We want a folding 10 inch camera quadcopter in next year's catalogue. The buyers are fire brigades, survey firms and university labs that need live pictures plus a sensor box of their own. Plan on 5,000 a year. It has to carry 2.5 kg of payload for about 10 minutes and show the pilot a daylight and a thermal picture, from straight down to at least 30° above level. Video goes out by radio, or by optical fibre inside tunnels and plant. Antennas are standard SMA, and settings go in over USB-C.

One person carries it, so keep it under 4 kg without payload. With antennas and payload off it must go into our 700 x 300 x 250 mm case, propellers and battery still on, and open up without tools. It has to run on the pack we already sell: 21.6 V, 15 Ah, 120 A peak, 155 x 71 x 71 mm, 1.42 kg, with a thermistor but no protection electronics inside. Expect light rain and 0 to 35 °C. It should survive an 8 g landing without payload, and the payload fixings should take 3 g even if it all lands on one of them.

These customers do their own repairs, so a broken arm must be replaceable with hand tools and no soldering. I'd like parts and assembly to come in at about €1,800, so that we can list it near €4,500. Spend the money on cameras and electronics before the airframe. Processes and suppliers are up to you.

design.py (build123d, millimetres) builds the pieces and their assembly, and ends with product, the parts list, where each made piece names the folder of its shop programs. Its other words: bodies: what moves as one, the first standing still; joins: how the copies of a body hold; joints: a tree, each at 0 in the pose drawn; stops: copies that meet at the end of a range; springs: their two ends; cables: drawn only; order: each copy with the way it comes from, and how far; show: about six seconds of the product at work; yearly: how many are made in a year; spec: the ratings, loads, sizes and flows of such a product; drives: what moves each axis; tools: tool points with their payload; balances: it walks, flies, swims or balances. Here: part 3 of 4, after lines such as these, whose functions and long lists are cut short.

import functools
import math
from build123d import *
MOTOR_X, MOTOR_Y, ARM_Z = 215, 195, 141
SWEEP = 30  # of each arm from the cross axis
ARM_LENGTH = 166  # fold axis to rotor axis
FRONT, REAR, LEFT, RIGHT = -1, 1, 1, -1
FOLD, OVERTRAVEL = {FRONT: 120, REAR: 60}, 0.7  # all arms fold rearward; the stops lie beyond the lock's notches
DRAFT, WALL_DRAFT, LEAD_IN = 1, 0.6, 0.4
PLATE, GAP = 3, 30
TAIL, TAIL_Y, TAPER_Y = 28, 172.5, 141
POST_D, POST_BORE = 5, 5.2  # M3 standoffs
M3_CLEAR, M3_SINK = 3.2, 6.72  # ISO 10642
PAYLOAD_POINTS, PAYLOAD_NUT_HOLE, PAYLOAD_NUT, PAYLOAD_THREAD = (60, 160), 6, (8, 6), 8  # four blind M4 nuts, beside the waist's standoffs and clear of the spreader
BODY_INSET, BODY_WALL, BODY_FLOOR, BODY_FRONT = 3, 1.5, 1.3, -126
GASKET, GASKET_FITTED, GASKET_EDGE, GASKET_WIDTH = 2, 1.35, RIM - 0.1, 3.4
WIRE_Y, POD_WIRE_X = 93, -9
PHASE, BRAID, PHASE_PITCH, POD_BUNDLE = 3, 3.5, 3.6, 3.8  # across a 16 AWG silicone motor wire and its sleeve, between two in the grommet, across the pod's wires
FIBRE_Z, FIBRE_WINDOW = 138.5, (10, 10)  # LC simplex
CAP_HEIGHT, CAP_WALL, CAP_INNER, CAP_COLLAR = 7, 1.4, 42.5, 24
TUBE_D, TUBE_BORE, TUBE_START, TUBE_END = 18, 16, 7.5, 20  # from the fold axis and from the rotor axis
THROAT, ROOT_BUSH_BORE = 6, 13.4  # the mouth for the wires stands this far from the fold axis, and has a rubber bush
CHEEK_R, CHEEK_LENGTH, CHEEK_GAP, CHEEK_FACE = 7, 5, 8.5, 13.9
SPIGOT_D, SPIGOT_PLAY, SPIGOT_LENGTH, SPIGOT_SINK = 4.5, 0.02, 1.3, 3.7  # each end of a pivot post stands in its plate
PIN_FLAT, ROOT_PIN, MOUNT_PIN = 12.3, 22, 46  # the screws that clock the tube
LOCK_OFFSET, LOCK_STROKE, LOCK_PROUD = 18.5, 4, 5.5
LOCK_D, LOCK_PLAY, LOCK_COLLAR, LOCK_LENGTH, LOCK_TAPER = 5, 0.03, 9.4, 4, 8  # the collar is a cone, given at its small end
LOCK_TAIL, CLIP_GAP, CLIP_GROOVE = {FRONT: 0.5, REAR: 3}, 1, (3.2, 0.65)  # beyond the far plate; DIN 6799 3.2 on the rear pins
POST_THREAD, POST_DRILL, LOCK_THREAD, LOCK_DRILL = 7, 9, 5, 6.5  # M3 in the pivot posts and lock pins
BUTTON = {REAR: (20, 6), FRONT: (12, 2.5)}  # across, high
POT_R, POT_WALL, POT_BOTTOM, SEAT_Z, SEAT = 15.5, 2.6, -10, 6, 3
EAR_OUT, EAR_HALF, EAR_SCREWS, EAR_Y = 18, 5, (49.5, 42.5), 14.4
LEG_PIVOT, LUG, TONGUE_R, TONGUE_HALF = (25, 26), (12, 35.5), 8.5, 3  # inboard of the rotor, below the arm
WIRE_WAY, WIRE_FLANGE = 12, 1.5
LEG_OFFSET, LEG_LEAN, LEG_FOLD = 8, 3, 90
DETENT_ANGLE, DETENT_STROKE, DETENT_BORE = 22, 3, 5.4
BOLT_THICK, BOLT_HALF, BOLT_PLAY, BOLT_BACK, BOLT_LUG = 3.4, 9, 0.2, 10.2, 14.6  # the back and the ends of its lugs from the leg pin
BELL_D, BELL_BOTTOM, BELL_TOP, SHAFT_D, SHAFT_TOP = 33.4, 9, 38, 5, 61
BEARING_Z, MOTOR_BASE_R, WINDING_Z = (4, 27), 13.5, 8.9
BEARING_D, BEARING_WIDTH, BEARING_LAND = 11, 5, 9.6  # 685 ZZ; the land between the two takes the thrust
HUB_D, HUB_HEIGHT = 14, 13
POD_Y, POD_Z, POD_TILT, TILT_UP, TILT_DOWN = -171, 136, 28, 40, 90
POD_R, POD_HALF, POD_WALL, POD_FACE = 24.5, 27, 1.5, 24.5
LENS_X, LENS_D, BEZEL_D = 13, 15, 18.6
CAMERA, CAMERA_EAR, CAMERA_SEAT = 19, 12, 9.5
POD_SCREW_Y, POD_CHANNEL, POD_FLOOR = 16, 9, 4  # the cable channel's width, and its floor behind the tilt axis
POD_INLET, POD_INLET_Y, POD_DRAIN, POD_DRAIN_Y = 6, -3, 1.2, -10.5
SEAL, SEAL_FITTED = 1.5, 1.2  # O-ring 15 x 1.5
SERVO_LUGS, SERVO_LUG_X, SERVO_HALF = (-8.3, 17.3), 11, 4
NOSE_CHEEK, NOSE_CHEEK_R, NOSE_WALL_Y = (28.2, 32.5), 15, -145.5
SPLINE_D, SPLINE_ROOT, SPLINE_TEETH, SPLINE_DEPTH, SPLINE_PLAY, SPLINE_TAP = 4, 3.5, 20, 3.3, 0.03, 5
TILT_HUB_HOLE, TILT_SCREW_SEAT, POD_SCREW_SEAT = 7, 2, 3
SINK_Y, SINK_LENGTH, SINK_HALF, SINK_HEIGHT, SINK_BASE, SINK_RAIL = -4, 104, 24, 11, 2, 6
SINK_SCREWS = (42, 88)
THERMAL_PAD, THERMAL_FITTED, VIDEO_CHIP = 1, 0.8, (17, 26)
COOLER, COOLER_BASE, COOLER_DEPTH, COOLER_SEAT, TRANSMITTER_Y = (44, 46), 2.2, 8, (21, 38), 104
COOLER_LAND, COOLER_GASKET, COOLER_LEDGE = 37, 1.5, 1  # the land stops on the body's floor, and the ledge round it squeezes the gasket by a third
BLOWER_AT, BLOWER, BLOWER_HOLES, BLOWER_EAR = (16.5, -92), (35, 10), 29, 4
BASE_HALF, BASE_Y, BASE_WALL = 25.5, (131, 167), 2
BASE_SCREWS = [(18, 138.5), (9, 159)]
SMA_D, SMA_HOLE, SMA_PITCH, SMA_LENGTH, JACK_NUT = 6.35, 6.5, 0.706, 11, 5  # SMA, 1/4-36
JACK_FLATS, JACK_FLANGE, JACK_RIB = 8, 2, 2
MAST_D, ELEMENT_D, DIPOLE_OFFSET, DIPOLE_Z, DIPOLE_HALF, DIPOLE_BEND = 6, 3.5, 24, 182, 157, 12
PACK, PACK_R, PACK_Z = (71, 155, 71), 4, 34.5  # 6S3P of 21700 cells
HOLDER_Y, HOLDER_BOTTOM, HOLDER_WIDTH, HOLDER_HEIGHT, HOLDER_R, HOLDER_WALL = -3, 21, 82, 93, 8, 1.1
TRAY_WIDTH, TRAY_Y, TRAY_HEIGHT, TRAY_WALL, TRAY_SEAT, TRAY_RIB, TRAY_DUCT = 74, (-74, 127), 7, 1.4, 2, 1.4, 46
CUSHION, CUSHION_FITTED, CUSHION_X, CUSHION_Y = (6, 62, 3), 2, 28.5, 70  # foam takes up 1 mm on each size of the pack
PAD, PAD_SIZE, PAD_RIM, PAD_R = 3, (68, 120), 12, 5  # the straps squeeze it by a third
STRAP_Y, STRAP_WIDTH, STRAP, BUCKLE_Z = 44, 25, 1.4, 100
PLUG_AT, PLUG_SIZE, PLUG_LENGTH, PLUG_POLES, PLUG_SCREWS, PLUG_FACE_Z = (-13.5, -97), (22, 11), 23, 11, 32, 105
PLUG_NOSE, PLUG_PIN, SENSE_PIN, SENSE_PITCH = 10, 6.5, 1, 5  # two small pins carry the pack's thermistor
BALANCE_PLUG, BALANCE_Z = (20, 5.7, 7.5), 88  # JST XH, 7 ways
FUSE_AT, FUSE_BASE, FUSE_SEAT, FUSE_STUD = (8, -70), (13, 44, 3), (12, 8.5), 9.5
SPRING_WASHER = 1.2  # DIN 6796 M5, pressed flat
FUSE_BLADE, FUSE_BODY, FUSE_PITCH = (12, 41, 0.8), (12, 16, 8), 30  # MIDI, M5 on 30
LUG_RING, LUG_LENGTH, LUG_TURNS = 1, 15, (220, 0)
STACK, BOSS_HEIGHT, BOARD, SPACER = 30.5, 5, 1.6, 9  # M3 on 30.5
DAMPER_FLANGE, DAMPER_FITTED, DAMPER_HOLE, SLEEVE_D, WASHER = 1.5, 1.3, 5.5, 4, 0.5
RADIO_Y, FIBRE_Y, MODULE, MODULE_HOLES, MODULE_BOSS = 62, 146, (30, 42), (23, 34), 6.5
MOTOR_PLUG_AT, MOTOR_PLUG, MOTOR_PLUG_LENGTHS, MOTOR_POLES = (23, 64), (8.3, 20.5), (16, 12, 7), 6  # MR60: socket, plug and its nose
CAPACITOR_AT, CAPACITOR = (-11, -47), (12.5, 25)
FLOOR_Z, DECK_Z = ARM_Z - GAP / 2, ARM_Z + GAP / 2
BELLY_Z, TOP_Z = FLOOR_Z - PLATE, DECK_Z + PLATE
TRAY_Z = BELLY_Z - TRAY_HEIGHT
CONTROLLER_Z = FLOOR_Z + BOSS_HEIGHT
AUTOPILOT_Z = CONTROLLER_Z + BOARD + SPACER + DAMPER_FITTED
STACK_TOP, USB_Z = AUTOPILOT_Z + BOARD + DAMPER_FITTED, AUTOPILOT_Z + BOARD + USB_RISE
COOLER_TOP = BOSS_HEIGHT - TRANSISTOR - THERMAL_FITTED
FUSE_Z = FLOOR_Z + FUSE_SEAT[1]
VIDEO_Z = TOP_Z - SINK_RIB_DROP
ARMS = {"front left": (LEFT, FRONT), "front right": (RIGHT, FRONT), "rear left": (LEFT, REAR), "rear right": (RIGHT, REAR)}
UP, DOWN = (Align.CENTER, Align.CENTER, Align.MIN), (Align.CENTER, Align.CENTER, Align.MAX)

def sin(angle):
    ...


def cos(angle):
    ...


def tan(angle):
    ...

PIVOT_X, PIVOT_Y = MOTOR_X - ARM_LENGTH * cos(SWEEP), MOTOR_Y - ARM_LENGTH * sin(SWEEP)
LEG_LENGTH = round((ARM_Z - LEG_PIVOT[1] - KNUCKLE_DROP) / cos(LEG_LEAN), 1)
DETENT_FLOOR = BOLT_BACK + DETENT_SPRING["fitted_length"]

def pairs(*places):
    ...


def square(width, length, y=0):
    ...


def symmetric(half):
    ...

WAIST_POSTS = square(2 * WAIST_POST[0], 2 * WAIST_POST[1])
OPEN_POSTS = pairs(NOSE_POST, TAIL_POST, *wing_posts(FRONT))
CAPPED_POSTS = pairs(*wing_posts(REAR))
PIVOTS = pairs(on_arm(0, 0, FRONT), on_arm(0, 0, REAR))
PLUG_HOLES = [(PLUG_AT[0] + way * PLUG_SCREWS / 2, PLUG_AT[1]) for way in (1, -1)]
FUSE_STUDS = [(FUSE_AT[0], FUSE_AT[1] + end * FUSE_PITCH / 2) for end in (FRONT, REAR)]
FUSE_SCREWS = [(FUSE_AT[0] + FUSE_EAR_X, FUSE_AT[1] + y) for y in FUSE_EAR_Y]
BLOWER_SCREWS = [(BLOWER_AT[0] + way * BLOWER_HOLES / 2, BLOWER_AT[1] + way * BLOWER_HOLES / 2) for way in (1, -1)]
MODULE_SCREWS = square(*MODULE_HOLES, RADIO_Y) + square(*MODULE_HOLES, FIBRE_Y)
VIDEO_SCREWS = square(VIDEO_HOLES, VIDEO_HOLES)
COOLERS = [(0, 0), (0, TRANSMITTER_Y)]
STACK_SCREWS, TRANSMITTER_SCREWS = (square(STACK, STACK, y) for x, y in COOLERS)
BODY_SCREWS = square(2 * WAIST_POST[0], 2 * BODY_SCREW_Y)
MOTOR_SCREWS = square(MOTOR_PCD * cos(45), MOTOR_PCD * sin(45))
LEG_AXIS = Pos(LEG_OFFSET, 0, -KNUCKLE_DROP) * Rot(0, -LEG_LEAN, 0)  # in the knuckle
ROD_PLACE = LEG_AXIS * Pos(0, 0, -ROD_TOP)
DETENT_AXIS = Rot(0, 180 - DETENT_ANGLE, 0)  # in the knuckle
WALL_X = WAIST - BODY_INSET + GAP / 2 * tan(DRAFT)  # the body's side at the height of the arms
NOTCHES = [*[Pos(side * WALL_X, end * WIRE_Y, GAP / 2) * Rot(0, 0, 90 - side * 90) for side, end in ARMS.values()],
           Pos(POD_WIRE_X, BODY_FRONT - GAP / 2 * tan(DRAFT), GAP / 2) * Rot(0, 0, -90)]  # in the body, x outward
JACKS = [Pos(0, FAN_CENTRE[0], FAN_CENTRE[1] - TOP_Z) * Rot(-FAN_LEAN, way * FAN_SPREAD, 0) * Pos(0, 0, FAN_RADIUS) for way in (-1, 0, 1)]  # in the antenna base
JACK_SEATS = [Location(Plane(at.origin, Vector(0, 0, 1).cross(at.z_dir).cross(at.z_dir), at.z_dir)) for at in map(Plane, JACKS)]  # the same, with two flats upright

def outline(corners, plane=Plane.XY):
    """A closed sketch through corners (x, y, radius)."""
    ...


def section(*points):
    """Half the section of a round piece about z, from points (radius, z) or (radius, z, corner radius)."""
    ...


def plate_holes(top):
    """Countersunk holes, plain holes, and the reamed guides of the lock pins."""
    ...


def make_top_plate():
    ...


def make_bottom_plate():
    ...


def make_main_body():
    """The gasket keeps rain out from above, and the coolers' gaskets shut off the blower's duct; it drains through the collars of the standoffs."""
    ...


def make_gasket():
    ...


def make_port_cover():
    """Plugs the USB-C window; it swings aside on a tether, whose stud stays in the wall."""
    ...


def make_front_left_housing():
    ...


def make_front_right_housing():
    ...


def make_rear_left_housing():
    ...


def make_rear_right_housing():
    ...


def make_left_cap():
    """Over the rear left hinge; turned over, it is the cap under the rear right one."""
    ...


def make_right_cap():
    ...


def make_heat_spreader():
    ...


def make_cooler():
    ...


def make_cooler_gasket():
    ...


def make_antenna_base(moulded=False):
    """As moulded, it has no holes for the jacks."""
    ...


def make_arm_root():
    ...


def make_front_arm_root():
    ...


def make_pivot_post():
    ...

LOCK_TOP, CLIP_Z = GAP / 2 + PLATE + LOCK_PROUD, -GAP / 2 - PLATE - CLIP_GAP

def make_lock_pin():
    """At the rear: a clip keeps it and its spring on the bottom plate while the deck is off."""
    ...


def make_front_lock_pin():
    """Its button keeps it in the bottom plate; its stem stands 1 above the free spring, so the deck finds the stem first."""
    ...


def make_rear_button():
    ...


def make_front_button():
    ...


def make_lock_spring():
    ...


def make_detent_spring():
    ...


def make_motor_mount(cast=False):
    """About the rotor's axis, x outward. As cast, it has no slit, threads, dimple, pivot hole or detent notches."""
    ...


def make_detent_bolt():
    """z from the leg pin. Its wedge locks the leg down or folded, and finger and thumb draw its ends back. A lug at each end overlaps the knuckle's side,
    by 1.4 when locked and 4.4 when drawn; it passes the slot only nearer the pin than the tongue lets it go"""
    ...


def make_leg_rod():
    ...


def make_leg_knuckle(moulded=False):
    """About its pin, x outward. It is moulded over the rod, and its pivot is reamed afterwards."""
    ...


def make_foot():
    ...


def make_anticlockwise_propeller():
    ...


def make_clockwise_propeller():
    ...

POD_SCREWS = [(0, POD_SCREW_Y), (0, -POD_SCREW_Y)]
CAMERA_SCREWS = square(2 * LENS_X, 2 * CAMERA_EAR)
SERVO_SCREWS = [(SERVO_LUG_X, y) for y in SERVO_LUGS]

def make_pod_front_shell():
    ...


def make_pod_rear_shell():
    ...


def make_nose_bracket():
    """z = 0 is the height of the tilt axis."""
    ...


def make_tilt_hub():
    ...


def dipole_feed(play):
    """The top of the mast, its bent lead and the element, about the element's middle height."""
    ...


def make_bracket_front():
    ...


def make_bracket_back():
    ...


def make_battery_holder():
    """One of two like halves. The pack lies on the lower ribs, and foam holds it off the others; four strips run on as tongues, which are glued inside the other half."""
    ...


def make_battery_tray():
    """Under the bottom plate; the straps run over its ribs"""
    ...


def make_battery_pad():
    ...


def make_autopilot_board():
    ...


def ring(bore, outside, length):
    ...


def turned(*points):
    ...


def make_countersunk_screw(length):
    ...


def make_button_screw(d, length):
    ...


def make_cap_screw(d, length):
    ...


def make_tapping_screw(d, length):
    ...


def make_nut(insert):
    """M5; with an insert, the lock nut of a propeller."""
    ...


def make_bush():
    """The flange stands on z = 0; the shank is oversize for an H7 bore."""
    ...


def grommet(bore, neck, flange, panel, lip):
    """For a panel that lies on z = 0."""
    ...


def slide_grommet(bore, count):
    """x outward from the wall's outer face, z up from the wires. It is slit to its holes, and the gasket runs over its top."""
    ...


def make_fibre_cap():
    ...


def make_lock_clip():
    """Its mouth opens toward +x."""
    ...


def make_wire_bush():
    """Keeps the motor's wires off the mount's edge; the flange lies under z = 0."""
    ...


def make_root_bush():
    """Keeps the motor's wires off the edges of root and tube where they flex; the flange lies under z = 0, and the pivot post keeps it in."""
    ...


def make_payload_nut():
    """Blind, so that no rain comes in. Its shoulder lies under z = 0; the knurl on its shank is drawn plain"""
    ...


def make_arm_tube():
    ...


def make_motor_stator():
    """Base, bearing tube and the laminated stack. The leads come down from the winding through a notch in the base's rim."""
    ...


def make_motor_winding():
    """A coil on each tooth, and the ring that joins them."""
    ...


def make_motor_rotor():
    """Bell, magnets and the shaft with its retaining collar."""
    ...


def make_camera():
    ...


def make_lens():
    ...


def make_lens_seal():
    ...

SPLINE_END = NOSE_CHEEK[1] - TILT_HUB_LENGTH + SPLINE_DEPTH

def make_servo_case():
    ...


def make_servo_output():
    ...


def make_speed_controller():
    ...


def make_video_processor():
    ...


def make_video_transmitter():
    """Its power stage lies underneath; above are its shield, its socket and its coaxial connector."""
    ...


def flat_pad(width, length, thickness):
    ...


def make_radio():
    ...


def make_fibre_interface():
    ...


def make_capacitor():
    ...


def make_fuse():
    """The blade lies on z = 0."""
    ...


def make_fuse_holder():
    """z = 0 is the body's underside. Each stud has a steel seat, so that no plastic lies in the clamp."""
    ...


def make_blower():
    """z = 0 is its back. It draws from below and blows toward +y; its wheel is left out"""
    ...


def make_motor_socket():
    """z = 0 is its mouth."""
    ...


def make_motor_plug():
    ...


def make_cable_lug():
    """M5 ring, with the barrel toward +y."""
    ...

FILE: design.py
def make_balance_plug():
    with BuildPart() as plug:
        Box(*BALANCE_PLUG, align=(Align.CENTER, Align.MIN, Align.MIN))
        with Locations((0, BALANCE_PLUG[1] / 2, BALANCE_PLUG[2])), GridLocations(2.5, 1, 7, 1):
            Box(1, 1, 4, align=DOWN, mode=Mode.SUBTRACT)
    return plug.part


def make_battery_socket():
    """z = 0 is the underside of its flange."""
    with BuildPart() as socket:
        with BuildSketch():
            RectangleRounded(PLUG_SCREWS + 7, PLUG_SIZE[1], 3.5)
            with GridLocations(PLUG_SCREWS, 1, 2, 1):
                Circle(1.2, mode=Mode.SUBTRACT)
        extrude(amount=1.6)
        with BuildSketch():
            RectangleRounded(*PLUG_SIZE, 2)
        extrude(amount=PLUG_FACE_Z - FLOOR_Z - MODULE_BOSS)
        with BuildSketch(Plane.XY.offset(PLUG_FACE_Z - FLOOR_Z - MODULE_BOSS)):
            RectangleRounded(PLUG_SIZE[0] - 2.4, PLUG_SIZE[1] - 2.4, 1)
        extrude(amount=PLUG_NOSE, mode=Mode.SUBTRACT)
        with GridLocations(PLUG_POLES, 1, 2, 1):
            Cylinder(3, 2.5, align=UP)
            Cylinder(PLUG_PIN / 2 + 0.02, FLOOR_Z + MODULE_BOSS - PLUG_FACE_Z - 1.5, align=DOWN)
        with GridLocations(1, SENSE_PITCH, 1, 2):
            Cylinder(SENSE_PIN / 2, 2.5, align=UP)
            Cylinder(SENSE_PIN / 2, FLOOR_Z + MODULE_BOSS - PLUG_FACE_Z - 4, align=DOWN)
    return socket.part


def make_battery_plug():
    """z = 0 meets the socket's mouth."""
    with BuildPart() as plug:
        with BuildSketch():
            RectangleRounded(PLUG_SIZE[0] - 2.6, PLUG_SIZE[1] - 2.6, 1)
            with GridLocations(PLUG_POLES, 1, 2, 1):
                Circle(PLUG_PIN / 2, mode=Mode.SUBTRACT)
            with GridLocations(1, SENSE_PITCH, 1, 2):
                Circle(SENSE_PIN / 2, mode=Mode.SUBTRACT)
        extrude(amount=PLUG_NOSE)
        with BuildSketch():
            RectangleRounded(*PLUG_SIZE, 3)
        extrude(amount=3 - PLUG_LENGTH)
        with GridLocations(PLUG_POLES, 1, 2, 1):
            Cylinder(4, PLUG_LENGTH, align=DOWN)
        with Locations(*[(0, side * PLUG_SIZE[1] / 2, -z) for side in (1, -1) for z in (4, 7, 10)]):
            Box(PLUG_SIZE[0] - 8, 1, 1.2, mode=Mode.SUBTRACT)
    return plug.part


def make_battery():
    with BuildPart() as pack:
        Box(*PACK, align=UP)
        fillet(pack.edges(), PACK_R)
    return pack.part


def make_strap():
    """Round the holder and over the tray; its free end comes back through the buckle."""
    side, top = HOLDER_WIDTH / 2 - (STRAP_Y - 4) * tan(WALL_DRAFT), BELLY_Z - STRAP - 0.3
    bottom = HOLDER_BOTTOM + HOLDER_WIDTH / 2 - side
    with BuildPart() as strap:
        for grow, mode in ((STRAP, Mode.ADD), (0, Mode.SUBTRACT)):
            loop = symmetric([(side + grow, bottom - grow, HOLDER_R + grow), (side + grow, TRAY_Z - 6, 10), (TRAY_WIDTH / 2 + 0.7 + grow, top + grow, 0.8 + grow)])
            extrude(outline(loop, Plane.XZ), STRAP_WIDTH / 2, both=True, mode=mode)
        flap = [(side + 1, BUCKLE_Z - 70, 0), (side + 2 * STRAP, BUCKLE_Z - 69, 0), (side + 2 * STRAP, BUCKLE_Z - 12, 3), (side + STRAP + 3.4, BUCKLE_Z - 6, 2), (side + STRAP + 3.4, BUCKLE_Z - 2, 2), (side + 1, BUCKLE_Z - 2, 0)]
        extrude(outline(flap, Plane.XZ), STRAP_WIDTH / 2, both=True)
        add(Pos(side + STRAP + 1, 0, BUCKLE_Z) * make_buckle(), mode=Mode.SUBTRACT)
    return strap.part


@functools.cache
def make_buckle():
    with BuildPart() as buckle:
        with BuildSketch(Plane.YZ):
            RectangleRounded(STRAP_WIDTH + 4, 10, 2.5)
            RectangleRounded(STRAP_WIDTH + 1, 7, 1, mode=Mode.SUBTRACT)
        extrude(amount=0.75, both=True)
    return buckle.part


def make_antenna_jack():
    with BuildPart() as jack:
        revolve(section((0, -9), (2.2, -9), (2.2, -BASE_WALL), (SMA_D / 2, -BASE_WALL), (SMA_D / 2, SMA_LENGTH), (0, SMA_LENGTH)), Axis.Z)
        with BuildSketch(Plane.XY.offset(-BASE_WALL)):
            RegularPolygon(JACK_FLATS / 2, 6, major_radius=False)
        extrude(amount=-JACK_FLANGE)
    return jack.part


def make_jack_nut():
    with BuildPart() as nut:
        revolve(section((SMA_D / 2, 0), (6.5, 0), (6.5, JACK_NUT - 0.6), (5.9, JACK_NUT), (SMA_D / 2, JACK_NUT)), Axis.Z)
        Box(12, 14, JACK_NUT, align=UP, mode=Mode.INTERSECT)
    return nut.part


def antenna(*shaft):
    """The knurled collar and boot that all three have, and a shaft above them."""
    with BuildPart() as part:
        revolve(section((0, SMA_LENGTH + 0.6), (SMA_D / 2, SMA_LENGTH + 0.6), (SMA_D / 2, JACK_NUT), (6, JACK_NUT), (6, 7), (8.2, 8), (8.2, 17), (5, 18), (5, 19.4), (6.6, 19.4), (6, 27, 1.5), *shaft), Axis.Z)
        with PolarLocations(8.8, 10):
            Cylinder(1.4, 18, align=UP, mode=Mode.SUBTRACT)
    return part.part


def make_whip_antenna():
    """Its sleeve has a groove down each side."""
    with BuildPart() as whip:
        add(antenna((3, 27), (3, 70), (3.7, 72), (3.7, 133), (5, 135), (5, 157, 1), (1.8, 160), (1.8, 215), (2.3, 216), (2.3, 225, 1.8), (0, 225)))
        with Locations((0, 0, 146)), PolarLocations(5, 2, 90):
            Box(1.6, 1.8, 19, mode=Mode.SUBTRACT)
    return whip.part


def make_video_antenna():
    """Its dome has a seam at its widest, and a scalloped cup below."""
    with BuildPart() as dome:
        add(antenna((4.4, 27), (3.1, 47), (3.1, 199), (5, 203.5, 3), (14, 208, 3), (17, 216, 2), (17, 218), (16.4, 218.4), (17, 218.8), (16.4, 233, 9), (0, 235)))
        with Locations((0, 0, 216)), PolarLocations(16.8, 8, 22.5):
            Cylinder(3.2, 12, align=DOWN, mode=Mode.SUBTRACT)
    return dome.part


DIPOLE_TOP = Pos(0, 0, DIPOLE_Z) * Rot(90, 0, 0)

def make_dipole_antenna():
    with BuildPart() as dipole:
        add(antenna((MAST_D / 2, 27), (MAST_D / 2, DIPOLE_Z - 25), (0, DIPOLE_Z - 25)))
        add(DIPOLE_TOP * dipole_feed(0))
        with Locations((DIPOLE_OFFSET, 0, DIPOLE_Z)), Locations((0, 0, DIPOLE_HALF - 4), (0, 0, 4 - DIPOLE_HALF)):
            Cylinder(2.3, 10)
    return dipole.part


# Places


def heading(side, end):
    return math.degrees(math.atan2(end * sin(SWEEP), side * cos(SWEEP)))


FOLDS = [Pos(side * PIVOT_X, end * PIVOT_Y, ARM_Z) * Rot(0, 0, heading(side, end)) for side, end in ARMS.values()]
ROOTS = [at * Rot(180 if end == FRONT else 0, 0, 0) for at, (side, end) in zip(FOLDS, ARMS.values())]  # the front roots are turned over
LOCK_PINS = [at * Pos(-LOCK_OFFSET, 0, 0) for at in ROOTS]
MOUNTS = [at * Pos(ARM_LENGTH, 0, 0) for at in FOLDS]
MOTORS = [at * Pos(0, 0, SEAT_Z) for at in MOUNTS]
HUBS = [at * Pos(0, 0, BELL_TOP) * Rot(0, 0, 90) for at in MOTORS]
LEGS = [at * Pos(-LEG_PIVOT[0], 0, -LEG_PIVOT[1]) for at in MOUNTS]
POD = Pos(0, POD_Y, POD_Z) * Rot(90 - POD_TILT, 0, 0)
POD_SIDES = [POD * Rot(0, side * 90, 0) for side in (LEFT, RIGHT)]
CAMERAS = [POD * Pos(side * LENS_X, 0, 0) for side in (RIGHT, LEFT)]
ANTENNAS = [Pos(0, 0, TOP_Z) * at for at in JACKS]
HOLDERS = [Pos(0, HOLDER_Y, HOLDER_BOTTOM + HOLDER_HEIGHT / 2) * Rot(0, 0, turn) * Rot(90, 0, 0) for turn in (0, 180)]
STRAPS = [Pos(0, end * STRAP_Y, 0) for end in (FRONT, REAR)]
GROMMETS = [Pos(0, 0, FLOOR_Z) * at * Rot(0, DRAFT, 0) for at in NOTCHES]
MOTOR_PLUGS = [Pos(side * MOTOR_PLUG_AT[0], end * MOTOR_PLUG_AT[1], ARM_Z) * Rot(-end * 90, 0, 0) for side, end in ARMS.values()]
PACK_MIDDLE = Pos(0, HOLDER_Y, PACK_Z + PACK[2] / 2)
CUSHIONS = [PACK_MIDDLE * at for end in (FRONT, REAR) for at in (
    *[Pos(side * CUSHION_X, end * PACK[1] / 2, 0) * Rot(-end * 90, 0, 0) for side in (LEFT, RIGHT)],
    *[Pos(side * PACK[0] / 2, end * CUSHION_Y, 0) * Rot(0, side * 90, 90) for side in (LEFT, RIGHT)], Pos(0, end * CUSHION_Y, PACK[2] / 2) * Rot(0, 0, 90))]
LUGS = [Pos(x, y, FUSE_Z + FUSE_BLADE[2]) * Rot(0, 0, turn) for (x, y), turn in zip(FUSE_STUDS, LUG_TURNS)]
OVER = Rot(0, 180, 0)


def at_height(places, z, turn=Rot()):
    return [Pos(x, y, z) * turn for x, y in places]


if __name__ == "__main__":
    left_cap, right_cap, bush, camera, lens = make_left_cap(), make_right_cap(), make_bush(), make_camera(), make_lens()
    standoff, pivot_post, arm_tube, motor_mount = ring(3, POST_D, GAP), make_pivot_post(), make_arm_tube(), make_motor_mount()
    front_root, rear_arm_root, front_pin, rear_pin = make_front_arm_root(), make_arm_root(), make_front_lock_pin(), make_lock_pin()
    lock_clip, lock_spring, front_button, rear_button = make_lock_clip(), make_lock_spring(), make_front_button(), make_rear_button()
    stator, winding, rotor, bearing = make_motor_stator(), make_motor_winding(), make_motor_rotor(), ring(SHAFT_D, BEARING_D, BEARING_WIDTH)
    anticlockwise, clockwise, washer, nut = make_anticlockwise_propeller(), make_clockwise_propeller(), ring(5.3, 10, 1), make_nut(insert=True)
    knuckle, rod, foot, bolt, detent_spring = make_leg_knuckle(), make_leg_rod(), make_foot(), make_detent_bolt(), make_detent_spring()
    leg_pin = turned((0, 0), (1.6, 0), (2, 0.4), (2, 11.6), (1.6, 12), (0, 12))
    tilt_hub, lens_seal, holder, strap, buckle = make_tilt_hub(), make_lens_seal(), make_battery_holder(), make_strap(), make_buckle()
    jack, jack_nut, payload_nut, cushion = make_antenna_jack(), make_jack_nut(), make_payload_nut(), flat_pad(*CUSHION)
    cooler, cooler_gasket, cooler_pad = make_cooler(), make_cooler_gasket(), flat_pad(COOLER_SEAT[0] - 1, COOLER_SEAT[1], THERMAL_PAD)
    lug, spring_washer, fuse_nut, motor_socket, motor_plug = make_cable_lug(), ring(5.3, 11, SPRING_WASHER), make_nut(insert=False), make_motor_socket(), make_motor_plug()
    spacer, sleeve, stack_washer = ring(M3_CLEAR, 7, SPACER), ring(M3_CLEAR, SLEEVE_D, BOARD + 2 * DAMPER_FITTED), ring(M3_CLEAR, 7, WASHER)
    wire_bush, root_bush, wire_grommet, damper = make_wire_bush(), make_root_bush(), slide_grommet(PHASE, 3), grommet(SLEEVE_D, DAMPER_HOLE, 7.5, BOARD, DAMPER_FLANGE)
    sunk_6, sunk_8, sunk_10, sunk_12 = (make_countersunk_screw(length) for length in (6, 8, 10, 12))
    button_4, button_8, button_12, button_25 = make_button_screw(2.5, 4), *(make_button_screw(3, length) for length in (8, 12, 25))
    cap_5, cap_8, cap_10 = make_cap_screw(2, 5), make_cap_screw(3, 8), make_cap_screw(2.5, 10)
    tapping_6, tapping_9, tapping_large, tapping_long = make_tapping_screw(2.2, 6.5), make_tapping_screw(2.2, 9.5), make_tapping_screw(2.9, 9.5), make_tapping_screw(2.9, 13)
    assembly = Compound(children=[
        Pos(0, 0, BELLY_Z) * make_bottom_plate(),  # Bottom plate-1
        Pos(0, 0, DECK_Z) * make_top_plate(),  # Top plate-1
        *[at * payload_nut for at in at_height(square(*PAYLOAD_POINTS), DECK_Z)],  # Payload nut
        Pos(0, 0, FLOOR_Z) * make_main_body(),  # Main body-1
        *[at * tapping_long for at in at_height(BODY_SCREWS[:2], BELLY_Z, OVER) + at_height(BODY_SCREWS[2:], BELLY_Z - TRAY_SEAT, OVER)],  # Body screw
        Pos(0, 0, DECK_Z - GASKET) * make_gasket(),  # Gasket-1
        Pos(WALL_X, 0, USB_Z) * Rot(0, 90 + DRAFT, 90) * make_port_cover(),  # Port cover-1
        Pos(0, 0, FLOOR_Z) * make_front_left_housing(),  # Front left housing-1
        Pos(0, 0, FLOOR_Z) * make_front_right_housing(),  # Front right housing-1
        Pos(0, 0, FLOOR_Z) * make_rear_left_housing(),  # Rear left housing-1
        Pos(0, 0, FLOOR_Z) * make_rear_right_housing(),  # Rear right housing-1
        *[at * left_cap for at in (Pos(0, 0, DECK_Z), Pos(0, 0, FLOOR_Z) * OVER)],  # Left cap
        *[at * right_cap for at in (Pos(0, 0, DECK_Z), Pos(0, 0, FLOOR_Z) * OVER)],  # Right cap
        *[at * standoff for at in at_height(OPEN_POSTS + WAIST_POSTS + CAPPED_POSTS, FLOOR_Z)],  # Standoff
        *[at * pivot_post for at in at_height(PIVOTS, FLOOR_Z)],  # Pivot post
        *[at * sunk_8 for at in at_height(plate_holes(False)[0], BELLY_Z, OVER) + at_height(plate_holes(True)[0], TOP_Z)],  # Frame screw
        *[at * sunk_12 for at in at_height(CAPPED_POSTS, FLOOR_Z - CAP_HEIGHT, OVER) + at_height(CAPPED_POSTS, DECK_Z + CAP_HEIGHT)],  # Cap screw
        *[at * wire_grommet for at in GROMMETS[:4]],  # Grommet
        GROMMETS[4] * slide_grommet(POD_BUNDLE, 1),  # Nose grommet-1
        Pos(0, TAIL_Y - BODY_INSET + (FIBRE_Z - FLOOR_Z) * tan(DRAFT), FIBRE_Z) * Rot(-90 - DRAFT, 0, 0) * make_fibre_cap(),  # Fibre cap-1
        *[at * front_root for at in ROOTS[:2]],  # Front arm root
        *[at * rear_arm_root for at in ROOTS[2:]],  # Arm root
        *[at * bush for at in [root * turn * Pos(0, 0, CHEEK_FACE) for root in ROOTS for turn in (Rot(), OVER)] + [side * Pos(0, 0, POD_HALF) for side in POD_SIDES]],  # Pivot bush
        *[at * Rot(0, 90, 0) * Pos(0, 0, TUBE_START) * arm_tube for at in FOLDS],  # Arm tube
        *[at * Rot(0, 90, 0) * Pos(0, 0, THROAT) * root_bush for at in FOLDS],  # Root bush
        *[at * button_4 for at in [root * Pos(ROOT_PIN, 0, PIN_FLAT) for root in ROOTS] + [mount * Pos(-MOUNT_PIN, 0, PIN_FLAT) for mount in MOUNTS]],  # Tube screw
        *[at * front_pin for at in LOCK_PINS[:2]],  # Front lock pin
        *[at * rear_pin for at in LOCK_PINS[2:]],  # Lock pin
        *[at * Pos(0, 0, CLIP_Z - CLIP_GROOVE[1]) * lock_clip for at in LOCK_PINS[2:]],  # Lock clip
        *[at * Pos(0, 0, -GAP / 2) * lock_spring for at in LOCK_PINS],  # Lock spring
        *[at * Pos(0, 0, LOCK_TOP) * front_button for at in LOCK_PINS[:2]],  # Front button
        *[at * Pos(0, 0, LOCK_TOP) * rear_button for at in LOCK_PINS[2:]],  # Rear button
        *[at * Pos(0, 0, LOCK_TOP + BUTTON[FRONT][1]) * sunk_6 for at in LOCK_PINS[:2]],  # Front button screw
        *[at * Pos(0, 0, LOCK_TOP + BUTTON[REAR][1]) * sunk_10 for at in LOCK_PINS[2:]],  # Rear button screw
        *[at * motor_mount for at in MOUNTS],  # Motor mount
        *[at * Pos(WIRE_FLANGE - TUBE_END, 0, 0) * Rot(0, 90, 0) * wire_bush for at in MOUNTS],  # Wire bush
        *[at * Pos(-x, EAR_Y, EAR_HALF) * cap_10 for at in MOUNTS for x in EAR_SCREWS],  # Clamp screw
        *[at * stator for at in MOTORS],  # Motor stator
        *[at * winding for at in MOTORS],  # Motor winding
        *[at * Pos(0, 0, z) * bearing for at in MOTORS for z in BEARING_Z],  # Motor bearing
        *[at * rotor for at in MOTORS],  # Motor rotor
        *[at * Pos(x, y, -SEAT) * OVER * cap_8 for at in MOTORS for x, y in MOTOR_SCREWS],  # Motor screw
        *[at * anticlockwise for at in (HUBS[0], HUBS[3])],  # Anticlockwise propeller
        *[at * clockwise for at in (HUBS[1], HUBS[2])],  # Clockwise propeller
        *[at * Pos(0, 0, HUB_HEIGHT) * washer for at in HUBS],  # Propeller washer
        *[at * Pos(0, 0, HUB_HEIGHT + 1) * nut for at in HUBS],  # Propeller nut
        *[at * knuckle for at in LEGS],  # Leg knuckle
        *[at * Rot(90, 0, 0) * Pos(0, 0, -6) * leg_pin for at in LEGS],  # Leg pin
        *[at * DETENT_AXIS * bolt for at in LEGS],  # Detent bolt
        *[at * DETENT_AXIS * Pos(0, 0, BOLT_BACK) * detent_spring for at in LEGS],  # Detent spring
        *[at * ROD_PLACE * rod for at in LEGS],  # Leg rod
        *[at * LEG_AXIS * Pos(0, 0, -LEG_LENGTH) * foot for at in LEGS],  # Foot
        Pos(0, 0, POD_Z) * make_nose_bracket(),  # Nose bracket-1
        *[at * Pos(0, 0, NOSE_CHEEK[1]) * tilt_hub for at in POD_SIDES],  # Tilt hub
        POD_SIDES[0] * Pos(0, 0, NOSE_CHEEK[1] - TILT_SCREW_SEAT) * make_cap_screw(2, 8),  # Spline screw-1
        POD_SIDES[0] * make_servo_output(),  # Servo output-1
        POD * make_servo_case(),  # Servo case-1
        POD * make_pod_front_shell(),  # Pod front shell-1
        POD * make_pod_rear_shell(),  # Pod rear shell-1
        POD * Pos(POD_WIRE_X, POD_INLET_Y, -POD_FLOOR) * grommet(POD_BUNDLE, POD_INLET, 8, POD_WALL, 1),  # Pod grommet-1
        CAMERAS[0] * camera,  # Day camera-1
        CAMERAS[0] * lens,  # Day lens-1
        CAMERAS[1] * camera,  # Thermal camera-1
        CAMERAS[1] * lens,  # Thermal lens-1
        *[at * Pos(0, 0, POD_FACE - POD_WALL - SEAL_FITTED / 2) * lens_seal for at in CAMERAS],  # Lens seal
        *[POD * at * tapping_6 for at in at_height(CAMERA_SCREWS, CAMERA_SEAT - 1.5, OVER) + at_height(SERVO_SCREWS, 1.2 - SERVO_HALF)],  # Camera screw
        *[POD * at * tapping_9 for at in at_height(POD_SCREWS, -POD_SCREW_SEAT, OVER)],  # Pod screw
        Pos(0, SINK_Y, TOP_Z) * make_heat_spreader(),  # Heat spreader-1
        *[at * button_8 for at in at_height(square(*SINK_SCREWS, SINK_Y), DECK_Z, OVER)],  # Spreader screw
        Pos(0, SINK_Y, VIDEO_Z - BOARD) * make_video_processor(),  # Video processor-1
        Pos(0, SINK_Y, TOP_Z - THERMAL_PAD) * flat_pad(*VIDEO_CHIP, THERMAL_PAD),  # Thermal pad-1
        *[Pos(0, SINK_Y) * at * cap_5 for at in at_height(VIDEO_SCREWS, VIDEO_Z - BOARD, OVER)],  # Video screw
        *[at * cooler for at in at_height(COOLERS, FLOOR_Z)],  # Cooler
        *[at * cooler_gasket for at in at_height(COOLERS, FLOOR_Z - COOLER_LEDGE)],  # Cooler gasket
        *[at * cooler_pad for at in at_height(COOLERS, FLOOR_Z + COOLER_TOP)],  # Cooler pad
        Pos(0, TRANSMITTER_Y, CONTROLLER_Z) * make_video_transmitter(),  # Video transmitter-1
        *[at * button_12 for at in at_height(TRANSMITTER_SCREWS, CONTROLLER_Z + BOARD + WASHER)],  # Transmitter screw
        Pos(*BLOWER_AT, FLOOR_Z) * make_blower(),  # Blower-1
        *[at * tapping_9 for at in at_height(BLOWER_SCREWS, FLOOR_Z - BLOWER_EAR, OVER)],  # Blower screw
        *[at * motor_socket for at in MOTOR_PLUGS],  # Motor socket
        *[at * motor_plug for at in MOTOR_PLUGS],  # Motor plug
        Pos(0, 0, CONTROLLER_Z) * make_speed_controller(),  # Speed controller-1
        *[at * spacer for at in at_height(STACK_SCREWS, CONTROLLER_Z + BOARD)],  # Spacer
        Pos(0, 0, AUTOPILOT_Z) * make_autopilot_board(),  # Autopilot board-1
        *[at * damper for at in at_height(STACK_SCREWS, AUTOPILOT_Z)],  # Damper
        *[at * sleeve for at in at_height(STACK_SCREWS, AUTOPILOT_Z - DAMPER_FITTED)],  # Damper sleeve
        *[at * stack_washer for at in at_height(STACK_SCREWS, STACK_TOP) + at_height(TRANSMITTER_SCREWS, CONTROLLER_Z + BOARD)],  # Stack washer
        *[at * button_25 for at in at_height(STACK_SCREWS, STACK_TOP + WASHER)],  # Stack screw
        Pos(0, 0, FLOOR_Z) * make_fuse_holder(),  # Fuse holder-1
        Pos(*FUSE_AT, FUSE_Z) * make_fuse(),  # Fuse-1
        *[at * lug for at in LUGS],  # Cable lug
        *[at * spring_washer for at in at_height(FUSE_STUDS, FUSE_Z + FUSE_BLADE[2] + LUG_RING)],  # Fuse washer
        *[at * fuse_nut for at in at_height(FUSE_STUDS, FUSE_Z + FUSE_BLADE[2] + LUG_RING + SPRING_WASHER)],  # Fuse nut
        Pos(*CAPACITOR_AT, FLOOR_Z + BODY_FLOOR + 1 + CAPACITOR[0] / 2) * Rot(90, 0, 0) * make_capacitor(),  # Capacitor-1
        Pos(0, RADIO_Y, FLOOR_Z + MODULE_BOSS) * make_radio(),  # Radio-1
        Pos(0, FIBRE_Y, FLOOR_Z + MODULE_BOSS) * make_fibre_interface(),  # Fibre interface-1
        Pos(*PLUG_AT, FLOOR_Z + MODULE_BOSS) * make_battery_socket(),  # Battery socket-1
        *[at * tapping_6 for at in at_height(MODULE_SCREWS + PLUG_HOLES + FUSE_SCREWS, FLOOR_Z + MODULE_BOSS + BOARD)],  # Board screw
        Pos(0, 0, TOP_Z) * make_antenna_base(),  # Antenna base-1
        *[at * tapping_large for at in at_height(pairs(*BASE_SCREWS), DECK_Z, OVER)],  # Base screw
        *[Pos(0, 0, TOP_Z) * at * jack for at in JACK_SEATS],  # Antenna jack
        *[at * jack_nut for at in ANTENNAS],  # Jack nut
        ANTENNAS[0] * make_whip_antenna(),  # Whip antenna-1
        ANTENNAS[1] * make_video_antenna(),  # Video antenna-1
        ANTENNAS[2] * make_dipole_antenna(),  # Dipole antenna-1
        ANTENNAS[2] * DIPOLE_TOP * make_bracket_front(),  # Bracket front-1
        ANTENNAS[2] * DIPOLE_TOP * make_bracket_back(),  # Bracket back-1
        Pos(0, 0, TRAY_Z) * make_battery_tray(),  # Battery tray-1
        *[at * button_12 for at in at_height(WAIST_POSTS, BELLY_Z - TRAY_SEAT, OVER)],  # Tray screw
        Pos(0, 0, TRAY_Z - PAD) * make_battery_pad(),  # Battery pad-1
        Pos(0, HOLDER_Y, PACK_Z) * make_battery(),  # Battery-1
        Pos(0, HOLDER_Y + PACK[1] / 2, BALANCE_Z) * make_balance_plug(),  # Balance plug-1
        *[at * cushion for at in CUSHIONS],  # Pack cushion
        *[at * holder for at in HOLDERS],  # Battery holder
        *[at * strap for at in STRAPS],  # Strap
        *[at * Pos(HOLDER_WIDTH / 2 - (STRAP_Y - 4) * tan(WALL_DRAFT) + STRAP + 1, 0, BUCKLE_Z) * buckle for at in STRAPS],  # Buckle
        Pos(*PLUG_AT, PLUG_FACE_Z) * make_battery_plug(),  # Battery plug-1
    ])


def copies(piece, first, last=None):
    return [f"{piece}-{k}" for k in range(first, (last or first) + 1)]


def share(piece, arm, each=1):
    """The copies of a piece that belong to that arm."""
    return copies(piece, each * (arm - 1) + 1, each * arm)


def spot(place, x=0, y=0, z=0):
    return [round(v, 3) for v in (place * Pos(x, y, z)).position]


def toward(place, x=0, y=0, z=0):
    return [round(v, 6) for v in (place * Pos(x, y, z)).position - place.position]


def made(material, finish, *names):
    return {name: {"folder": name.lower().replace(" ", "_"), "material": material, "finish": finish} for name in names}


def thread(d, pitch, start, end, male=False):
    return {"male": male, "d": d, "pitch": pitch, "from": list(start), "to": list(end)}


def bought(name, finish, grams, *threads, **more):
    return {"bought": name, "finish": finish, "grams": grams, **({"threads": list(threads)} if threads else {}), **more}


def screw(name):
    return {"bought": name, "finish": "blackened steel"}


GREY, BLACK, PAINT, ANODISED = "#3d3f42 plastic", "#1b1c1f plastic", "#44484e paint", "#36393d anodised aluminium"
MOTOR = "brushless outrunner motor 2820, 900 rpm/V, 25.2 V 55 A, 0.31 N m continuous, N42SH magnets, with 16 AWG silicone leads"
SERVO = "metal-gear micro servo 8 mm with side lugs, 180 degrees, 5 V, 0.27 N m"
DAY_CAMERA, THERMAL_CAMERA = "daylight camera 19 mm with two lugs, 5 V 0.6 W", "thermal camera 19 mm with two lugs, 5 V 0.8 W"
STRAP_UNIT = "hook-and-loop battery strap 25 x 450 with buckle"
PACK_UNIT = "lithium-ion pack 6S3P 21700, 21.6 V 15 Ah, 120 A peak, with balance lead and a 10k NTC thermistor between its middle cells"
SMA_SOCKET = thread(SMA_D, SMA_PITCH, (0, 0, JACK_NUT), (0, 0, SMA_LENGTH))
pieces = {
    **made("phenolic laminate", "#504c40 plastic", "Top plate"),
    **made("phenolic laminate", GREY, "Bottom plate"),
    **made("PA6-GF30", GREY, "Front left housing", "Front right housing", "Rear left housing", "Rear right housing", "Left cap", "Right cap", "Nose bracket", "Antenna base",
           "Leg knuckle", "Front button", "Rear button", "Anticlockwise propeller", "Clockwise propeller"),
    **made("PA6-GF30", "#2a2c2f plastic", "Main body", "Battery tray", "Pod front shell", "Pod rear shell"),
    **made("ASA", GREY, "Bracket front", "Bracket back"),
    **made("PC-ABS V0", BLACK, "Battery holder"),
    **made("TPU", "#34363a rubber", "Foot", "Port cover"),
    **made("foam", "black rubber", "Gasket", "Cooler gasket", "Battery pad"),
    **made("aluminium A380", PAINT, "Arm root", "Front arm root", "Motor mount"),
    **made("aluminium 6063-T6", ANODISED, "Heat spreader", "Cooler"),
    **made("aluminium 7075-T6", ANODISED, "Pivot post", "Tilt hub"),
    **made("stainless steel 303", "stainless steel", "Lock pin", "Front lock pin"),
    **made("stainless steel 316", "blackened steel", "Detent bolt"),
    **made("stainless steel 304", "stainless steel", "Lock spring", "Detent spring"),
    **made("FR4", "green", "Autopilot board"),
    "Arm tube": bought("woven carbon fibre tube 18 x 16, cut and drilled", "#38393c plastic", 11),
    "Leg rod": bought("pultruded carbon fibre rod 7", "#38393c plastic", 5.3),
    "Standoff": bought("round aluminium standoff M3 x 30", "aluminium", 1.2, thread(3, 0.5, (0, 0, 0), (0, 0, GAP)), material="aluminium 6061-T6"),
    "Payload nut": bought("blind knurled press-in nut M4 for a 6 hole in 3 mm laminate", "blackened steel", 1.9, thread(4, 0.7, (0, 0, PLATE), (0, 0, PLATE - PAYLOAD_THREAD))),
    "Pivot bush": bought("flanged steel-backed PTFE-lined bush 6 x 8 x 4, 250 MPa", "steel", 1.1),
    "Motor stator": bought(MOTOR, "blackened steel", 39, *[thread(3, 0.5, (x, y, 0), (x, y, 6.5)) for x, y in MOTOR_SCREWS]),
    "Motor winding": bought(MOTOR, "copper", 25),
    "Motor bearing": bought(MOTOR, "steel", 2),
    "Motor rotor": bought(MOTOR, "#2e3135 paint", 42, thread(SHAFT_D, 0.8, (0, 0, SHAFT_TOP), (0, 0, BELL_TOP + HUB_HEIGHT - 2), male=True)),
    "Servo case": bought(SERVO, "black plastic", 7.5),
    "Servo output": bought(SERVO, "steel", 0.7, thread(2, 0.4, (0, 0, SPLINE_END), (0, 0, SPLINE_END - SPLINE_TAP))),
    "Day camera": bought(DAY_CAMERA, "black plastic", 8),
    "Day lens": bought(DAY_CAMERA, "#8793a0 plastic", 0.6),
    "Thermal camera": bought(THERMAL_CAMERA, "black plastic", 13),
    "Thermal lens": bought(THERMAL_CAMERA, "blackened steel", 1.3),
    "Lens seal": {"bought": "ORING 15x1.5"},
    "Speed controller": bought("four-channel brushless speed controller, 25.2 V, 4 x 65 A, with current shunt", "#20304a plastic", 22),
    "Capacitor": bought("low-ESR capacitor 1000 uF 50 V", "black plastic", 5),
    "Video processor": bought("video processor module, 5 V 4 W", "#1f5a34 plastic", 14),
    "Video transmitter": bought("5.8 GHz video transmitter module, 25.2 V 6 W", "#1f5a34 plastic", 14),
    "Thermal pad": bought("thermal pad 17 x 26 x 1", "#7fa0c0 rubber", 1.2, material="silicone"),
    "Cooler pad": bought("thermal pad 20 x 38 x 1", "#7fa0c0 rubber", 2, material="silicone"),
    "Fuse": bought("MIDI bolt-down fuse 100 A 32 V", "#2f5fb0 plastic", 5),
    "Fuse holder": bought("MIDI fuse holder with two M5 steel studs, 200 A", "black plastic", 12,
                          *[thread(5, 0.8, (x, y, FUSE_SEAT[1] + FUSE_STUD), (x, y, FUSE_SEAT[1]), male=True) for x, y in FUSE_STUDS]),
    "Fuse washer": bought("conical spring washer DIN 6796 M5", "steel", 0.7),
    "Blower": bought("sealed blower 35 x 35 x 10, 5 V 1.25 W", "black plastic", 9),
    "Motor socket": bought("MR60 three-pole socket, 60 A peak", "#d8a81c plastic", 4),
    "Motor plug": bought("MR60 three-pole plug, 60 A peak", "#d8a81c plastic", 4),
    "Cable lug": bought("crimp ring lug M5 for 6 mm2", "copper", 1.8, material="copper"),
    "Damper sleeve": bought("brass spacer 3.2 x 4 x 4.2", "brass", 0.15, material="brass C360"),
    "Radio": bought("two-band radio control receiver, 5 V 0.5 W", "#1f5a34 plastic", 8),
    "Fibre interface": bought("optical fibre interface module with LC port, 5 V 1.5 W", "#1f5a34 plastic", 14),
    "Spacer": bought("anodised aluminium spacer 3.2 x 7 x 9", "aluminium", 0.74, material="aluminium 6061-T6"),
    "Damper": bought("silicone board damper, 4 bore for a 5.5 hole", "#2f5fb0 rubber", 0.1, material="silicone"),
    "Grommet": bought("slit slide-in grommet for three wires of 3", "black rubber", 1.3, material="rubber"),
    "Nose grommet": bought("slit slide-in grommet, 3.8 bore", "black rubber", 1.3, material="rubber"),
    "Pod grommet": bought("rubber grommet, 3.8 bore for a 6 hole", "black rubber", 0.1, material="rubber"),
    "Fibre cap": bought("rubber dust cap for an LC port", "black rubber", 0.5, material="rubber"),
    "Pack cushion": bought("self-adhesive foam strip 6 x 62 x 3", "black rubber", 0.2, material="foam"),
    "Wire bush": bought("rubber cable bush for a 12 hole", "black rubber", 0.3, material="rubber"),
    "Root bush": bought("rubber cable bush for a 16 hole", "black rubber", 0.5, material="rubber"),
    "Battery": bought(PACK_UNIT, "#163a42 plastic", 1419),
    "Balance plug": bought(PACK_UNIT, "white plastic", 1),
    "Battery socket": bought("polarised panel socket with two 6.5 mm contacts and two signal pins, 100 A, 200 A peak", "black plastic", 14),
    "Battery plug": bought("polarised anti-spark plug with two 6.5 mm contacts and two signal pins, 100 A, 200 A peak", "black plastic", 14),
    "Strap": bought(STRAP_UNIT, "#121214 fabric", 8, material="fabric"),
    "Buckle": bought(STRAP_UNIT, "steel", 1.3),
    "Antenna jack": bought("SMA bulkhead jack", "brass", 3.5, thread(SMA_D, SMA_PITCH, (0, 0, SMA_LENGTH), (0, 0, 0), male=True)),
    "Jack nut": bought("SMA collar nut 1/4-36", "#55585c paint", 1.1, thread(SMA_D, SMA_PITCH, (0, 0, 0), (0, 0, JACK_NUT))),
    "Whip antenna": bought("2.4 GHz whip antenna, SMA", GREY, 17, SMA_SOCKET),
    "Video antenna": bought("5.8 GHz circular antenna on a mast, SMA", GREY, 24, SMA_SOCKET),
    "Dipole antenna": bought("UHF dipole antenna on a mast, SMA", GREY, 20, SMA_SOCKET),
    # Machine screws take medium threadlocker; the fuse's nuts have spring washers, and the propellers' nuts nylon inserts.
    "Frame screw": screw("ISO10642 M3x8"), "Cap screw": screw("ISO10642 M3x12"), "Front button screw": screw("ISO10642 M3x6"), "Rear button screw": screw("ISO10642 M3x10"),
    "Tube screw": screw("ISO7380 M2.5x4"), "Spreader screw": screw("ISO7380 M3x8"), "Tray screw": screw("ISO7380 M3x12"), "Stack screw": screw("ISO7380 M3x25"),
    "Clamp screw": screw("ISO4762 M2.5x10"), "Motor screw": screw("ISO4762 M3x8"), "Spline screw": screw("ISO4762 M2x8"), "Video screw": screw("ISO4762 M2x5"),
    "Camera screw": screw("TAPPING 2.2x6.5"), "Board screw": screw("TAPPING 2.2x6.5"), "Pod screw": screw("TAPPING 2.2x9.5"), "Base screw": screw("TAPPING 2.9x9.5"),
    "Blower screw": screw("TAPPING 2.2x9.5"), "Body screw": screw("TAPPING 2.9x13"), "Transmitter screw": screw("ISO7380 M3x12"), "Fuse nut": screw("ISO4032 M5"), "Lock clip": screw("DIN6799 3.2"),
    "Stack washer": screw("ISO7089 M3"), "Propeller washer": screw("ISO7089 M5"), "Propeller nut": screw("ISO7040 M5"), "Leg pin": screw("ISO2338 4x12"),
}

pieces["Pivot post"]["threads"] = [thread(3, 0.5, (0, 0, z), (0, 0, z + way * POST_THREAD)) for z, way in ((-SPIGOT_LENGTH, 1), (GAP + SPIGOT_LENGTH, -1))]

X, Y, Z, BELOW = [1, 0, 0], [0, 1, 0], [0, 0, 1], [0, 0, -1]
POD_PARTS = ["Pod front shell-1", "Pod rear shell-1", "Pod grommet-1", "Servo case-1", "Day camera-1", "Day lens-1", "Thermal camera-1", "Thermal lens-1",
             *copies("Pivot bush", 9, 10), *copies("Lens seal", 1, 2), *copies("Camera screw", 1, 6), *copies("Pod screw", 1, 2)]
bodies = {"frame": ["Bottom plate-1"], "pod": POD_PARTS}
joints = [{"name": "camera tilt", "type": "hinge", "on": "frame", "moves": "pod", "at": spot(POD), "axis": X, "range": [POD_TILT - TILT_UP, POD_TILT + TILT_DOWN]}]
drives = [{"joint": "camera tilt", "by": ["Servo output-1", "Servo case-1"], "rated": 0.1, "peak": 0.27, "speed": 600}]
joins = [
    ["Port cover-1", "Main body-1", "snap"], ["Capacitor-1", "Main body-1", "glue"], ["Battery pad-1", "Battery tray-1", "glue"], ["Gasket-1", "Main body-1", "glue"],
    ["Battery holder-1", "Battery holder-2", "glue"], ["Bracket front-1", "Dipole antenna-1", "glue"], ["Bracket back-1", "Bracket front-1", "glue"],
    ["Heat spreader-1", "Top plate-1", "glue"], ["Antenna base-1", "Top plate-1", "glue"],  # screwed, and bedded in sealant round the plate's windows
    ["Battery plug-1", "Battery socket-1", "press"],  # its sprung contacts grip, and it pulls out by hand
    ["Thermal pad-1", "Heat spreader-1", "glue"], *[[f"Cooler pad-{k}", f"Cooler-{k}", "glue"] for k in (1, 2)],  # tacky, and squeezed by a fifth
    *[[f"Cooler gasket-{k}", f"Cooler-{k}", "glue"] for k in (1, 2)], *[[nut, "Top plate-1", "press"] for nut in copies("Payload nut", 1, 4)],
    ["Pod grommet-1", "Pod rear shell-1", "snap"], ["Fibre cap-1", "Main body-1", "press"], *[[cushion, "Battery-1", "glue"] for cushion in copies("Pack cushion", 1, len(CUSHIONS))],
    *[[hub, "Nose bracket-1", "press"] for hub in copies("Tilt hub", 1, 2)],
    *[[damper, "Autopilot board-1", "snap"] for damper in copies("Damper", 1, 4)],
    *[[f"Strap-{k}", piece, "tie"] for k in (1, 2) for piece in ("Battery tray-1", f"Battery holder-{k}")],  # drawn tight through the buckle, and closed by hook and loop
]
stops, springs, arm_steps = [], [], []
for k, (arm, (side, end)) in enumerate(ARMS.items(), 1):
    root, lock, mount, leg = ROOTS[k - 1], LOCK_PINS[k - 1], MOUNTS[k - 1], LEGS[k - 1]
    detent, half, n = leg * DETENT_AXIS, "Front" if end == FRONT else "Rear", (k - 1) % 2 + 1
    hub, pin = (f"Front arm root-{n}", f"Front lock pin-{n}") if end == FRONT else (f"Arm root-{n}", f"Lock pin-{n}")
    button_parts = [f"{half} button-{n}", f"{half} button screw-{n}"]
    prop = f"{'Anticlockwise' if side * end < 0 else 'Clockwise'} propeller-{(k + 1) // 2}"
    shell, near_plate = f"{arm.capitalize()} housing-1", "Bottom plate-1" if end == FRONT else "Top plate-1"
    stator_parts = [f"Motor stator-{k}", f"Motor winding-{k}", *share("Motor bearing", k, 2)]
    bodies[f"{arm} arm"] = [hub, *share("Pivot bush", k, 2), f"Arm tube-{k}", f"Tube screw-{k}", f"Tube screw-{k + 4}", f"Motor mount-{k}", *share("Clamp screw", k, 2),
                            f"Root bush-{k}", f"Wire bush-{k}", *stator_parts, *share("Motor screw", k, 4), f"Leg pin-{k}"]
    bodies[f"{arm} rotor"] = [f"Motor rotor-{k}", prop, f"Propeller washer-{k}", f"Propeller nut-{k}"]
    bodies[f"{arm} leg"] = [f"Leg knuckle-{k}", f"Leg rod-{k}", f"Foot-{k}", f"Detent spring-{k}"]
    bodies[f"{arm} detent"] = [f"Detent bolt-{k}"]
    bodies[f"{arm} lock"] = [pin, *button_parts, *([f"Lock clip-{n}"] if end == REAR else [])]
    joints += [
        {"name": f"{arm} lock", "type": "slide", "on": "frame", "moves": f"{arm} lock", "at": spot(lock), "axis": toward(lock, z=-1), "range": [0, LOCK_STROKE]},
        {"name": f"{arm} fold", "type": "hinge", "on": "frame", "moves": f"{arm} arm", "at": spot(root), "axis": [0, 0, side], "range": [-OVERTRAVEL, FOLD[end] + OVERTRAVEL],
         "after": {f"{arm} lock": LOCK_STROKE}, "holds_by": [pin, hub]},
        {"name": f"{arm} rotor", "type": "hinge", "on": f"{arm} arm", "moves": f"{arm} rotor", "at": spot(MOTORS[k - 1]), "axis": [0, 0, -side * end]},
        {"name": f"{arm} leg", "type": "hinge", "on": f"{arm} arm", "moves": f"{arm} leg", "at": spot(leg), "axis": toward(leg, y=1), "range": [0, LEG_FOLD], "lifted": True,
         "after": {f"{arm} detent": DETENT_STROKE}, "holds_by": [f"Detent bolt-{k}", f"Motor mount-{k}"]},
        {"name": f"{arm} detent", "type": "slide", "on": f"{arm} leg", "moves": f"{arm} detent", "at": spot(detent, z=TONGUE_R), "axis": toward(detent, z=1), "range": [0, DETENT_STROKE]}]
    drives += [{"joint": f"{arm} rotor", "by": [f"Motor stator-{k}", f"Motor rotor-{k}"], "rated": 0.31, "peak": 0.55, "speed": 84000}]
    joins += [[f"Arm tube-{k}", hub, "glue"], [f"Arm tube-{k}", f"Motor mount-{k}", "clamp"], [f"Leg pin-{k}", f"Motor mount-{k}", "press"], [f"Wire bush-{k}", f"Motor mount-{k}", "press"],
              [f"Leg knuckle-{k}", f"Leg rod-{k}", "overmould"], [f"Foot-{k}", f"Leg rod-{k}", "glue"], *[[bush, hub, "press"] for bush in share("Pivot bush", k, 2)],
              [f"Motor socket-{k}", "Main body-1", "glue"], [f"Motor plug-{k}", f"Motor socket-{k}", "press"], [f"Root bush-{k}", hub, "press"]]
    stops += [{"joint": f"{arm} fold", "at": at, "between": [hub, shell]} for at in (-OVERTRAVEL, FOLD[end] + OVERTRAVEL)]
    stops += [{"joint": f"{arm} leg", "at": at, "between": [f"Leg knuckle-{k}", f"Motor mount-{k}"]} for at in (0, LEG_FOLD)]
    stops += [{"joint": f"{arm} lock", "at": 0, "between": [pin, hub]}, {"joint": f"{arm} lock", "at": LOCK_STROKE, "between": [button_parts[0], near_plate]},
              {"joint": f"{arm} detent", "at": 0, "between": [f"Detent bolt-{k}", f"Motor mount-{k}"]},
              {"joint": f"{arm} detent", "at": DETENT_STROKE, "between": [f"Detent bolt-{k}", f"Leg knuckle-{k}"]}]
    springs += [{"copy": f"Lock spring-{k}", "from": ["frame", spot(lock, z=-GAP / 2)], "to": [f"{arm} lock", spot(lock, z=CHEEK_FACE - LOCK_LENGTH)]},
                {"copy": f"Detent spring-{k}", "from": [f"{arm} leg", spot(detent, z=DETENT_FLOOR)], "to": [f"{arm} detent", spot(detent, z=BOLT_BACK)]}]
    outward, inward, up_leg = toward(mount, x=1), toward(mount, x=-1), toward(leg * LEG_AXIS, z=1)
    arm_steps += [
        {"group": f"{arm} leg", "steps": [
            {"put": [f"Leg rod-{k}"]}, {"put": [f"Leg knuckle-{k}"], "from": up_leg, "travel": 25},  # these two leave the mould as one
            {"put": [f"Foot-{k}"], "from": [-v for v in up_leg], "travel": 30},
            {"put": [f"Detent spring-{k}"], "from": toward(detent, z=-1), "travel": 35},  # it is held down while the bolt goes in
            {"put": [f"Detent bolt-{k}"], "path": [toward(detent, z=BOLT_BACK + DETENT_STROKE - BOLT_LUG - 0.1), toward(detent, y=20)]}]},
        {"group": f"{arm} mount", "steps": [{"put": [f"Motor mount-{k}"]}, {"put": [f"Wire bush-{k}"], "from": inward, "travel": 45}]},
        {"group": f"{arm} arm", "steps": [
            {"put": [hub]}, {"put": [f"Pivot bush-{2 * k - 1}"], "from": toward(root, z=1), "travel": 10}, {"put": [f"Pivot bush-{2 * k}"], "from": toward(root, z=-1), "travel": 10},
            {"put": [f"Arm tube-{k}"], "from": outward, "travel": 35}, {"put": [f"Tube screw-{k}"], "from": toward(root, z=1), "travel": 10},
            {"put": [f"Root bush-{k}"], "from": inward, "travel": 30},
            {"put": [f"@{arm} mount"], "from": outward, "travel": 45}, {"put": [f"Tube screw-{k + 4}", *share("Clamp screw", k, 2)], "from": Z, "travel": 20},
            {"put": [*stator_parts, f"Motor rotor-{k}"], "from": Z, "travel": 20}, {"put": share("Motor screw", k, 4), "from": BELOW, "travel": 45},
            {"put": [f"@{arm} leg"], "from": toward(detent, z=1), "travel": 25}, {"put": [f"Leg pin-{k}"], "from": toward(leg, y=-1), "travel": 20}]}]


def put(parts, way=Z, travel=40):
    return {"put": parts if isinstance(parts, list) else [parts], "from": way, "travel": travel}


SIGHT, BEHIND = toward(POD, z=1), toward(POD, z=-1)
order = [
    {"put": ["Bottom plate-1"]},
    put(copies("Standoff", 1, 16) + copies("Pivot post", 1, 4), travel=10), put(copies("Frame screw", 1, 12), BELOW, 15),
    put(copies("Lock spring", 3, 4)), put(copies("Lock pin", 1, 2)), *[put(f"Lock clip-{n}", toward(at, x=-1), 10) for n, at in enumerate(LOCK_PINS[2:], 1)],
    put(["Left cap-2", "Right cap-2"], BELOW, 15), put(copies("Cap screw", 1, 4), BELOW, 20),
    put("Battery tray-1", BELOW, 15), put(copies("Tray screw", 1, 4), BELOW, 25), put("Battery pad-1", BELOW, 10),
    {"group": "body", "steps": [
        {"put": ["Main body-1"]}, put("Port cover-1", X, 10), put("Fibre cap-1", Y, 10), put("Blower-1", BELOW, 10), put(copies("Blower screw", 1, 2), BELOW, 20)]},
    put(copies("Cooler", 1, 2)), put(copies("Cooler gasket", 1, 2) + copies("Cooler pad", 1, 2)), put("@body", travel=50), put(copies("Body screw", 1, 4), BELOW, 25),
    put([f"{arm.capitalize()} housing-1" for arm in ARMS]),
    put(["Battery socket-1", "Speed controller-1", "Video transmitter-1", "Capacitor-1", "Radio-1", "Fibre interface-1", "Fuse holder-1", *copies("Motor socket", 1, 4)], travel=60),
    put(copies("Board screw", 1, 12) + copies("Spacer", 1, 4)), put("Fuse-1"), put(copies("Cable lug", 1, 2)), put(copies("Fuse washer", 1, 2)), put(copies("Fuse nut", 1, 2)),
    {"group": "autopilot", "steps": [{"put": ["Autopilot board-1"]}, put(copies("Damper", 1, 4), travel=10), put(copies("Damper sleeve", 1, 4), travel=10)]},
    put("@autopilot"), put(copies("Stack washer", 1, 8)), put(copies("Stack screw", 1, 4) + copies("Transmitter screw", 1, 4)),
    *arm_steps, *[put(f"@{arm} arm") for arm in ARMS], put(copies("Motor plug", 1, 2), [0, -1, 0], 10), put(copies("Motor plug", 3, 4), Y, 10),
    put(copies("Front lock pin", 1, 2), travel=50), put(copies("Front button", 1, 2), BELOW, 10), put(copies("Front button screw", 1, 2), BELOW, 10), put(copies("Lock spring", 1, 2)),
    {"group": "pod front", "steps": [
        {"put": ["Pod front shell-1"]}, put(copies("Lens seal", 1, 2), BEHIND), put(["Day camera-1", "Day lens-1"], BEHIND), put(["Thermal camera-1", "Thermal lens-1"], BEHIND),
        put(copies("Camera screw", 1, 4), BEHIND)]},
    {"group": "pod", "steps": [
        {"put": ["Pod rear shell-1"]}, put("Pod grommet-1", BEHIND), put(["Servo case-1", "Servo output-1"], SIGHT), put(copies("Camera screw", 5, 6), SIGHT),
        put("Pivot bush-9", X, 10), put("Pivot bush-10", [-1, 0, 0], 10), put("@pod front", SIGHT), put(copies("Pod screw", 1, 2), BEHIND)]},
    {"group": "nose", "steps": [{"put": ["Nose bracket-1"]}, put("@pod", [0, -1, 0], 50), put("Tilt hub-1", X, 15), put("Tilt hub-2", [-1, 0, 0], 15), put("Spline screw-1", X, 15)]},
    put("@nose", travel=50), put([*copies("Grommet", 1, 4), "Nose grommet-1"], travel=30), put("Gasket-1", travel=10),
    {"group": "antenna base", "steps": [
        {"put": ["Antenna base-1"]}, *[put(f"Antenna jack-{k}", toward(ANTENNAS[k - 1], z=-1), 35) for k in (1, 3, 2)], *[put(f"Jack nut-{k}", toward(ANTENNAS[k - 1], z=1), 15) for k in (1, 2, 3)]]},
    {"group": "deck", "steps": [
        {"put": ["Top plate-1"]}, put(copies("Payload nut", 1, 4), BELOW, 10), put("Heat spreader-1", travel=10), put([*copies("Spreader screw", 1, 4), "Thermal pad-1"], BELOW, 15),
        put("Video processor-1", BELOW, 15), put(copies("Video screw", 1, 4), BELOW, 15), put("@antenna base", travel=10), put(copies("Base screw", 1, 4), BELOW, 15)]},
    put("@deck", travel=20), put(copies("Frame screw", 13, 28), travel=15), put(["Left cap-1", "Right cap-1"], travel=15), put(copies("Cap screw", 5, 8) + copies("Rear button", 1, 2), travel=20),
